We want our own vented 90 mm Petri dish: a clear base and lid, sold sterile, used once and thrown away. Microbiology labs get through them by the sleeve, so this is a cheap product and every gram counts. Plan on 20 million a year, with the empty dish under 16 g. We're a general labware plastics firm with moulding, sheet forming, blow moulding, printing and clean packing. We also have good outside toolmakers, sterilisers, and suppliers of resin, sheet, glass and film.

It has to suit the racks, feeders and microscope stages labs already own. For the 90 mm class that means a base 85 to 91 mm outside and 13 to 20 mm high, and a lid 1 to 3 mm wider inside than the base and 6 to 10.5 mm high. People pour 15 to 25 mL of water-based gel, and 25 mL shouldn't lie deeper than 5 mm. They read the plate by eye or camera through the floor or the lid, so keep the middle 70 mm clear of marks. Robots lift the lid with a suction cup up to 40 mm across.

Air and vapour must get out either way up, but dust mustn't fall in. Labs stack 20 dishes, each with the usual 20 mL, often upside down. The stack must stay under 320 mm, and dishes mustn't slide off or stick to each other. The lid should open with one hand and go back at any angle, and a nudge shouldn't slide it off. I'd like 8 mm free between the bench and the lid's edge so a fingertip can pick up the closed dish by its base. It lives at 2 to 50 °C, gets wiped outside with 70% ethanol, and is gamma sterilised in its sleeve.

**Design reasoning**

## What the fill, the stack and the gram limit ask

- **Floor area.** 25 mL at no more than 5 mm deep needs 50 cm², a floor at least 80 mm across.
- **Stack load.** An empty dish of 14.5 g weighs 0.14 N and 20 mL of gel adds 0.2 N. Twenty dishes make 20 × 0.34 = 6.8 N, so I take 7 N on the lowest lid.
- **Stack height.** 320 mm over 20 dishes allows 16 mm each.
- **Resin.** One gram on each dish is 20 tonnes a year. Wall thickness is the main cost decision.

## Two loose pieces, and the choices behind them

The lid lies on the base by its own weight. There is no catch to work, so one hand can open it and it goes back at any angle.

| Choice | Option | Result |
|---|---|---|
| Material and forming | Glass | At the same walls, 14.5 × 2.5 / 1.05 = 35 g. Too heavy |
| | Formed sheet | Round blanks in a square grid waste at least 21%, and small ribs show on both faces |
| | **Injection moulded polystyrene** | Clear, light, with separate detail on each face |
| Vent | Holes in the lid | Dust falls straight in |
| | Flat lid on the rim | Closes the air path |
| | **Lid raised on ribs inside a skirt** | With the dish upright, air must rise before it enters |
| Lid height, without its stacking ring | 10 mm | About 0.7 g more, and only 5.15 mm below the skirt for fingertips |
| | 6 mm | 9.15 mm below the skirt, but only 4.95 mm of cover against dust |
| | **7 mm** | 5.95 mm of cover, 8.15 mm below the skirt |
| Stacking | Flat floor on flat lid | Slides, sticks and scratches the viewed floor |
| | **Foot inside a ring** | Locates the dish and lifts the floor |

The base is 88.5 mm over the rim. Its height of 14.1 mm is near the low end of the class, to save resin and stack height. A 13.3 mm base would save another 0.16 g, or about 3 tonnes of resin a year, and 16 mm of stack, but it would leave fingertips only 7.35 mm below the skirt, 0.65 mm short. A skirt that much shorter would cure it too, with less cover against dust, so I choose the taller base. Of its extra 0.8 mm, 0.15 mm is my allowance for moulding scatter. The floor is about 85.4 mm across, or 57 cm², so 25 mL lies 4.4 mm deep.

## Walls of 0.75 mm

Floor, base wall and lid window are all 0.75 mm. At 0.9 mm, some 15,700 mm² of surface would gain 0.15 mm, which is 2.5 g. The dish would weigh 17 g and miss the limit.

The base rim thickens to 0.9 mm. This slight bead stiffens the wall and, being small, gives the skirt little to swing under. The lid's skirt grows from about 0.8 mm at the top to 1 mm at its edge, where the mould pushes it off.

## A vent that stays open both ways up

Three ribs under the lid's ceiling land on the rim. Three points cannot rock, and they work at any angle of the lid. Without a stack on top, they hold a slit of 0.3 mm, so the open area is π × 86.7 × 0.3, less the ribs, or 81 mm². Air goes up between skirt and wall, then inward through the slit. Upside down, the base rests on the same ribs and the slit stays open. The gap round the wall then faces up and can catch dust, but the dust lands on the lid, below the gel.

Each rib turns down the skirt as a short sloping lug. The lugs centre the lid and leave 0.75 mm of play toward a lug. Between lugs the skirt itself stops the lid after about 1.15 mm.

At 7 N each rib carries 2.3 N. Its contact with the flat of the rim is about 0.58 × 0.5 = 0.29 mm², so the pressure is 8 MPa, low for polystyrene.

## Foot and ring: stacking without sticking

The base stands on a foot ring 83.2 mm outside and 1 mm high. The lid carries a ring 84 mm inside and 0.5 mm high. The foot of the upper dish drops inside it with 0.4 to 0.5 mm of play a side.

The ring's inner flank leans 15°. Only the leading edge of a pushed dish has to climb, with half the weight on it. Friction aside, that takes a side push of about 0.5 / tan 15° = 1.9 times the weight of the dish and its load. The tips of foot and ring have only 0.1 mm radii, so the ring's flank still holds a foot that warp or a jolt has raised by 0.35 mm.

The foot is 0.5 mm taller than the ring and has three gaps 11 mm wide. Air passes through them over the ring, so stacked dishes do not suck together. The foot also keeps the viewed floor off whatever lies below.

Each dish adds 15.15 mm to a stack. Twenty stand 19 × 15.15 + 15.65 = 304 mm high.

## Gates kept out of view

A central gate would shorten the flow, but its scar would sit in the viewed zone and under the suction cup. I gate both pieces near the outside:

- The base's gate stands on a small pad in one gap of the foot.
- The lid's gate stands on a pad in the margin outside the stacking ring.

Each pad is 0.15 mm lower than the foot or ring beside it, which leaves room for the scar. The longest flow, across the lid and down the far skirt, is about 97 mm, or 130 wall thicknesses. That calls for thin-wall presses and an easy-flowing grade.

## Pieces and how they are made

| Piece | Material | Process | What the process asks |
|---|---|---|---|
| Base | Clear medical polystyrene | Injection moulding, parted 0.2 mm below the rim's top | 3° draft on wall and foot, no undercut, foot thinner than the floor |
| Lid | Clear medical polystyrene | Injection moulding, parted 0.2 mm above the skirt's edge | 2.5° draft outside and 1° inside, ribs and ring thinner than the window |

A mould making eight bases and eight lids every 4 s or so gives 7,200 dishes an hour. That is 20 million in about 2,800 hours, within one press's year. The cycle time is an estimate. No part is bought in for the dish, only resin and the sleeve.

## From mould to sleeve

1. A robot takes both pieces from the mould.
2. The base is set down, open side up.
3. The lid is lowered straight on until its ribs touch the rim.
4. Closed dishes are stacked in twenties, sleeved, sealed and irradiated.

## Check against the brief

| Target | Verdict |
|---|---|
| Base 85 to 91 mm outside, 13 to 20 mm high | Met: 88.5 and 14.1 mm |
| Lid 1 to 3 mm wider inside, 6 to 10.5 mm high | Met: 2.3 to 2.5 mm at the skirt, 1.4 mm at the lugs; 7.5 mm high with its ring |
| Under 16 g | Met: 14.5 g |
| 25 mL no deeper than 5 mm | Met: 4.4 mm |
| Middle 70 mm clear | Met: 79 mm in the base, limited by the gate pad; 83 mm in the lid |
| Suction cup up to 40 mm | Met: flat window 83 mm across |
| Stack of 20 under 320 mm | Met: 304 mm |
| Stack carries its load | Rib pressure 8 MPa; bending of the lid and creep at 50 °C to be tested |
| No sliding off or sticking in the stack | Located and vented by shape; to be tested with wet dishes |
| Vented either way up, no falling dust | Open path of 81 mm² under a skirt, unloaded. The lid's sag between ribs under 7 N is still to be worked out; if it nears 0.3 mm, the ribs must be taller. Flatness of lid and rim, and dust both ways up, to be tested |
| One-hand opening, any angle | Met: 0.07 N, clear after 5.95 mm |
| Lid not slid off by a nudge | The skirt stops it sliding, but a push low on the skirt can tilt it and uncover the dish. Open: to be changed or agreed with the buyer, see below |
| 8 mm free below the lid's edge | Met at nominal size: 14.1 + 0.3 − 6.25 = 8.15 mm, of which the lowest 2 mm is foot and rounded heel. Whether 0.15 mm covers the scatter is to be measured on first mouldings; if not, the base must grow |
| 2 to 50 °C, ethanol wipe, gamma | To be tested for crazing, yellowing and creep |
| Cheap at 20 million a year | Not costed: resin (290 tonnes a year), moulds, press time, sleeving and irradiation to be priced before release |

**Weak spot.** A side push low on the skirt can swing it under the rim and tilt the lid, by an estimated 10° at worst. The far edge then rises 93 × sin 10° = 16 mm and falls shut when released. The small bead limits this, but a loose lid cannot rule it out. As it uncovers the dish, the point stays open: before release the room under the rim must shrink, through less draft on the base wall and a smaller lead-in on the skirt, or the buyer must be asked whether such a tilt is allowed.

design.py (build123d, millimetres) builds the pieces and their assembly, and ends with product, the parts list, where each made piece names the folder of its shop programs. Its other words: bodies: what moves as one, the first standing still; joints: a tree, each at 0 in the pose drawn; loose: taken away before the rest moves; stops: copies that meet at the end of a range; order: each copy with the way it comes from, and how far; show: about six seconds of the product at work; carries: the load of its use; yearly: how many are made in a year; spec: the ratings, loads, sizes and flows of such a product.

FILE: design.py
"""Vented Petri dish, 90 mm: a base and a loose lid, moulded in clear polystyrene."""
from math import cos, radians, sin, tan

from build123d import *


WALL = 0.75  # floor, base wall and lid window
INSIDE_R = 0.3
EDGE_R = 0.2  # handled edges, and the roots of rings and ribs
CREST_R = 0.1  # tips of foot and stacking ring, small so that their flanks meet

# Base, to "dish 90": 85 to 91 outside, 13 to 20 high
BASE_D = 88.5  # over the rim
BASE_H = 14.1  # leaves fingertips 8 below the skirt, and 0.15 for moulding scatter
BASE_DRAFT = 3
HEEL_R = 1
RIM_W = 0.9  # a slight bead: it stiffens the wall, and the skirt can't swing far under it
RIM_H = 1.4
RIM_BEVEL = 0.5  # height of the slope under it

# Lid, to "dish 90 lid": 1 to 3 wider inside than the base, 6 to 10.5 high
LID_D = 93
LID_H = 7  # skirt's edge to window
LID_DRAFT = 2.5
BORE_DRAFT = 1  # the skirt thickens toward its edge, where the stripper ring pushes
SKIRT = 1  # at that edge
SHOULDER_R = 0.6
LEAD_IN_R = 0.5

# Stacking: the foot of one dish stands inside the ring of the lid below
RING_D = 84  # inside, at the root
RING_W = 0.6
RING_H = 0.5
RING_DRAFT = 15
STACK_PLAY = 0.4  # a side
FOOT_D = RING_D - 2 * STACK_PLAY  # outside, at the root
FOOT_W = 0.6
FOOT_H = 1
FOOT_DRAFT = 3
GAPS = 3  # air passes under the floor
GAP_W = 11
GAP_ANGLE = -90

# Venting: ribs hold the lid off the rim, and run down the skirt as centring lugs
RIBS = 3
RIB_ANGLE = 90
RIB_W = 0.6  # at the ceiling
RIB_L = 3.5
RIB_DRAFT = 2
VENT = 0.3  # slit over the rim
LUG_H = 3  # down to where its slope ends, inside the skirt
LUG_PLAY = 0.7  # rim to the lug's root; 0.5 of it is flat seat

# Gates: each on a round pad in the outer margin, off the seat, the grips and the windows
PAD_D = 1.6
PAD_DRAFT = 15
VESTIGE = 0.15  # room for the gate's scar: a pad is so much lower than the ring or foot beside it
LID_GATE = (44.4, 145)  # radius and angle
BASE_GATE = ((FOOT_D - PAD_D) / 2, GAP_ANGLE - 360 / GAPS)  # in a rear gap of the foot

CEILING = LID_H - WALL
LID_Z = BASE_H + VENT - CEILING  # the skirt's edge, closed
LIFT = 25


def lean(height, angle):
    """How far a drafted face moves sideways over that height."""
    return height * tan(radians(angle))


def polar(radius, angle, z):
    """The point at that radius, angle and height."""
    return Vector(radius * cos(radians(angle)), radius * sin(radians(angle)), z)


def ridge(r, z, width, height, draft):
    """The corners of a drafted ring's section, from its inner root outward."""
    inset = lean(abs(height), draft)
    return [(r, z), (r + inset, z + height), (r + width - inset, z + height), (r + width, z)]


def corners(sketch, *points):
    """The sketch's corners at those points."""
    return [sketch.vertices().sort_by_distance(point)[0] for point in points]


def make_base():
    """Stands on its foot at z = 0."""
    def bore(z):
        return BASE_D / 2 - RIM_W - lean(BASE_H - z, BASE_DRAFT)

    floor, rim, neck = FOOT_H + WALL, BASE_H - RIM_H + RIM_BEVEL, BASE_H - RIM_H
    heel, cove = (bore(FOOT_H) + WALL, FOOT_H), (bore(floor), floor)
    under_rim = [(bore(neck) + WALL, neck), (bore(rim) + RIM_W, rim)]
    lip = [(BASE_D / 2, BASE_H), (bore(BASE_H), BASE_H)]
    foot = ridge(FOOT_D / 2 - FOOT_W, FOOT_H, FOOT_W, -FOOT_H, FOOT_DRAFT)
    with BuildPart() as base:
        # Floor, foot ring, wall and rim
        with BuildSketch(Plane.XZ) as cup:
            Polygon((0, FOOT_H), *foot, heel, *under_rim, *lip, cove, (0, floor), align=None)
            fillet(corners(cup, heel, *under_rim), HEEL_R)
            fillet(corners(cup, cove), INSIDE_R)
            fillet(corners(cup, *lip, foot[0], foot[3]), EDGE_R)
            fillet(corners(cup, foot[1], foot[2]), CREST_R)
        revolve(axis=Axis.Z)
        # Gaps in the foot ring
        with BuildSketch(Plane.XY.offset(FOOT_H)):
            with PolarLocations(FOOT_D / 2, GAPS, start_angle=GAP_ANGLE):
                Rectangle(GAP_W, GAP_W)
        extrude(amount=-FOOT_H, taper=-FOOT_DRAFT, mode=Mode.SUBTRACT)
        # Gate pad
        with BuildSketch(Plane(polar(*BASE_GATE, FOOT_H), z_dir=(0, 0, -1))):
            Circle(PAD_D / 2)
        extrude(amount=FOOT_H - VESTIGE, taper=PAD_DRAFT)
        fillet(base.edges(Select.LAST).group_by(Axis.Z)[-1], EDGE_R)
    return base.part


def make_lid():
    """The skirt's edge lies at z = 0."""
    def bore(z):
        return LID_D / 2 - SKIRT - lean(z, BORE_DRAFT)

    shoulder, cove = (LID_D / 2 - lean(LID_H, LID_DRAFT), LID_H), (bore(CEILING), CEILING)
    mouth, edge = (bore(0), 0), (LID_D / 2, 0)
    ring = ridge(RING_D / 2, LID_H, RING_W, RING_H, RING_DRAFT)
    start, seat, toe = bore(CEILING) - RIB_L, CEILING - VENT, CEILING - LUG_H
    crook = (BASE_D / 2 + LUG_PLAY, seat)
    # A vent rib with its lug, drafted on both flanks; its back is sunk into ceiling and skirt
    with BuildPart() as rib:
        with BuildSketch(Plane.XZ) as side:
            Polygon((start - VENT, CEILING + VENT), (start + VENT, seat), crook, (bore(toe) + EDGE_R, toe),
                    (bore(CEILING) + EDGE_R, CEILING + VENT), align=None)
            fillet(corners(side, crook), EDGE_R)
        extrude(amount=RIB_W / 2, both=True)
        draft(rib.faces().filter_by(Axis.Y), Plane.XY.offset(CEILING), -RIB_DRAFT)
    with BuildPart() as lid:
        # Window, stacking ring and skirt
        with BuildSketch(Plane.XZ) as cap:
            Polygon((0, CEILING), cove, mouth, edge, shoulder, *reversed(ring), (0, LID_H), align=None)
            fillet(corners(cap, shoulder), SHOULDER_R)
            fillet(corners(cap, cove), INSIDE_R)
            fillet(corners(cap, mouth), LEAD_IN_R)
            fillet(corners(cap, edge, ring[0], ring[3]), EDGE_R)
            fillet(corners(cap, ring[1], ring[2]), CREST_R)
        revolve(axis=Axis.Z)
        # Vent ribs, rounded at their roots
        with PolarLocations(0, RIBS, start_angle=RIB_ANGLE):
            add(rib)
        fillet(lid.edges(Select.NEW), EDGE_R)
        # Gate pad
        with BuildSketch(Plane(polar(*LID_GATE, LID_H))):
            Circle(PAD_D / 2)
        extrude(amount=RING_H - VESTIGE, taper=PAD_DRAFT)
        fillet(lid.edges(Select.LAST).group_by(Axis.Z)[0], EDGE_R)
    return lid.part


if __name__ == "__main__":
    assembly = Compound(children=[
        Location((0, 0, 0)) * make_base(),  # Base-1
        Location((0, 0, LID_Z)) * make_lid(),  # Lid-1
    ])

LID_N = 0.07  # the lid's weight
BASE_N = 0.07
GEL_N = 0.2  # a fill of 20 ml
DISH_N = BASE_N + LID_N
FILLED_N = round(DISH_N + GEL_N, 2)
FILLED_BASE_N = round(BASE_N + GEL_N, 2)
ON_SKIRT = [LID_D / 2 - lean(LID_H / 2, LID_DRAFT), 0, LID_Z + LID_H / 2]
ON_WALL = [BASE_D / 2 - RIM_W + WALL - lean(BASE_H - LID_Z / 2, BASE_DRAFT), 0, LID_Z / 2]  # fingertips, under the skirt
UNDER_FLOOR = [0, 0, FOOT_H]

product = {
    "name": "Vented Petri dish, 90 mm",
    "yearly": 20_000_000,
    "pieces": {
        "Base": {"folder": "base", "material": "PS medical", "finish": "clear"},
        "Lid": {"folder": "lid", "material": "PS medical", "finish": "clear"},
    },
    "bodies": {"base": ["Base-1"], "lid": ["Lid-1"]},
    # The lid lies by its weight, turns all round and comes right off; it is loose, and only lugs and skirt limit
    # its sideways play and tilt, which have no joint of their own
    "joints": [{"name": "lid", "type": "turn-slide", "on": "base", "moves": "lid", "at": [0, 0, BASE_H],
                "axis": [0, 0, 1], "range": [0, LIFT], "loose": True}],
    "stops": [{"joint": "lid.slide", "at": 0, "between": ["Lid-1", "Base-1"]}],
    "order": [{"put": ["Base-1"]}, {"put": ["Lid-1"], "from": [0, 0, 1], "travel": LIFT}],
    "show": [
        {"move": {"lid.slide": LIFT}, "seconds": 2},
        {"move": {"lid.turn": 60}, "seconds": 1},
        {"move": {"lid.slide": 0}, "seconds": 2},
        {"move": {"lid.turn": 0}, "seconds": 1},
    ],
    "carries": [{"on": ["Lid-1"], "newtons": 7}],  # a stack of 20 filled dishes
    "spec": {
        "size": [LID_D, LID_D, LID_Z + LID_H + RING_H],
        "grams": 14.5,
        "mates": [["Base-1", "dish 90"], ["Lid-1", "dish 90 lid"]],
        "wetted": ["Base-1", "Lid-1"],
        "meets": ["water", "ethanol"],  # water-based gel inside, a 70% wipe outside
        "range_c": [2, 50],
        "flows": [{"of": "air", "bar": 0, "in": [(BASE_D + LID_D) / 4 - SKIRT, 0, LID_Z + 1], "out": [0, 0, BASE_H / 2]}],
        # Unstack, open and close empty; then, filled, turn over (N mm about a diameter) and open upside down
        "acts": [
            {"act": "lift off a stack", "mate": "stacking ring below", "from": 0, "to": LIFT, "grip": "Base-1", "at": ON_WALL,
             "by": ["weight"], "curve": [[0, DISH_N], [LIFT, DISH_N]], "source": "worked"},
            {"act": "plate lid off", "joint": "lid.slide", "from": 0, "to": LIFT, "grip": "Lid-1", "at": ON_SKIRT,
             "hold": "Base-1", "by": ["weight"], "curve": [[0, LID_N], [LIFT, LID_N]], "source": "worked"},
            {"act": "plate lid on", "joint": "lid.slide", "from": LIFT, "to": 0, "grip": "Lid-1", "at": ON_SKIRT,
             "hold": "Base-1", "by": ["weight"], "curve": [[LIFT, -LID_N], [0, -LID_N]], "source": "worked"},
            {"act": "turn the lid on the rim", "joint": "lid.turn", "from": 0, "to": 120, "grip": "Lid-1", "at": ON_SKIRT,
             "hold": "Base-1", "by": ["weight", ["Lid-1", "Base-1"]], "curve": [[0, 1.4], [2, 1.1], [120, 1.1]], "source": "worked"},
            {"act": "lift", "mate": "bench", "from": 0, "to": 30, "grip": "Base-1", "at": ON_WALL,
             "by": ["weight", "20 ml of gel"], "curve": [[0, FILLED_N], [30, FILLED_N]], "source": "worked"},
            {"act": "invert, clamping lid and floor", "mate": "hand", "from": 0, "to": 180, "grip": "Base-1", "at": UNDER_FLOOR,
             "hold": "Lid-1", "by": ["weight", "20 ml of gel"], "curve": [[0, 0], [45, 0.5], [90, 0.7], [135, 0.5], [180, 0]], "source": "worked"},
            {"act": "lift the upturned dish by its lid", "mate": "bench", "from": 0, "to": 30, "grip": "Lid-1", "at": ON_SKIRT,
             "by": ["weight", "20 ml of gel"], "curve": [[0, FILLED_N], [30, FILLED_N]], "source": "worked"},
            {"act": "base out of the upturned lid", "mate": "upturned lid", "from": 0, "to": LIFT, "grip": "Base-1", "at": ON_WALL,
             "hold": "Lid-1", "by": ["weight", "20 ml of gel"], "curve": [[0, FILLED_BASE_N], [LIFT, FILLED_BASE_N]], "source": "worked"},
            {"act": "base into the upturned lid", "mate": "upturned lid", "from": LIFT, "to": 0, "grip": "Base-1", "at": ON_WALL,
             "hold": "Lid-1", "by": ["weight", "20 ml of gel"], "curve": [[LIFT, -FILLED_BASE_N], [0, -FILLED_BASE_N]], "source": "worked"},
        ],
    },
}
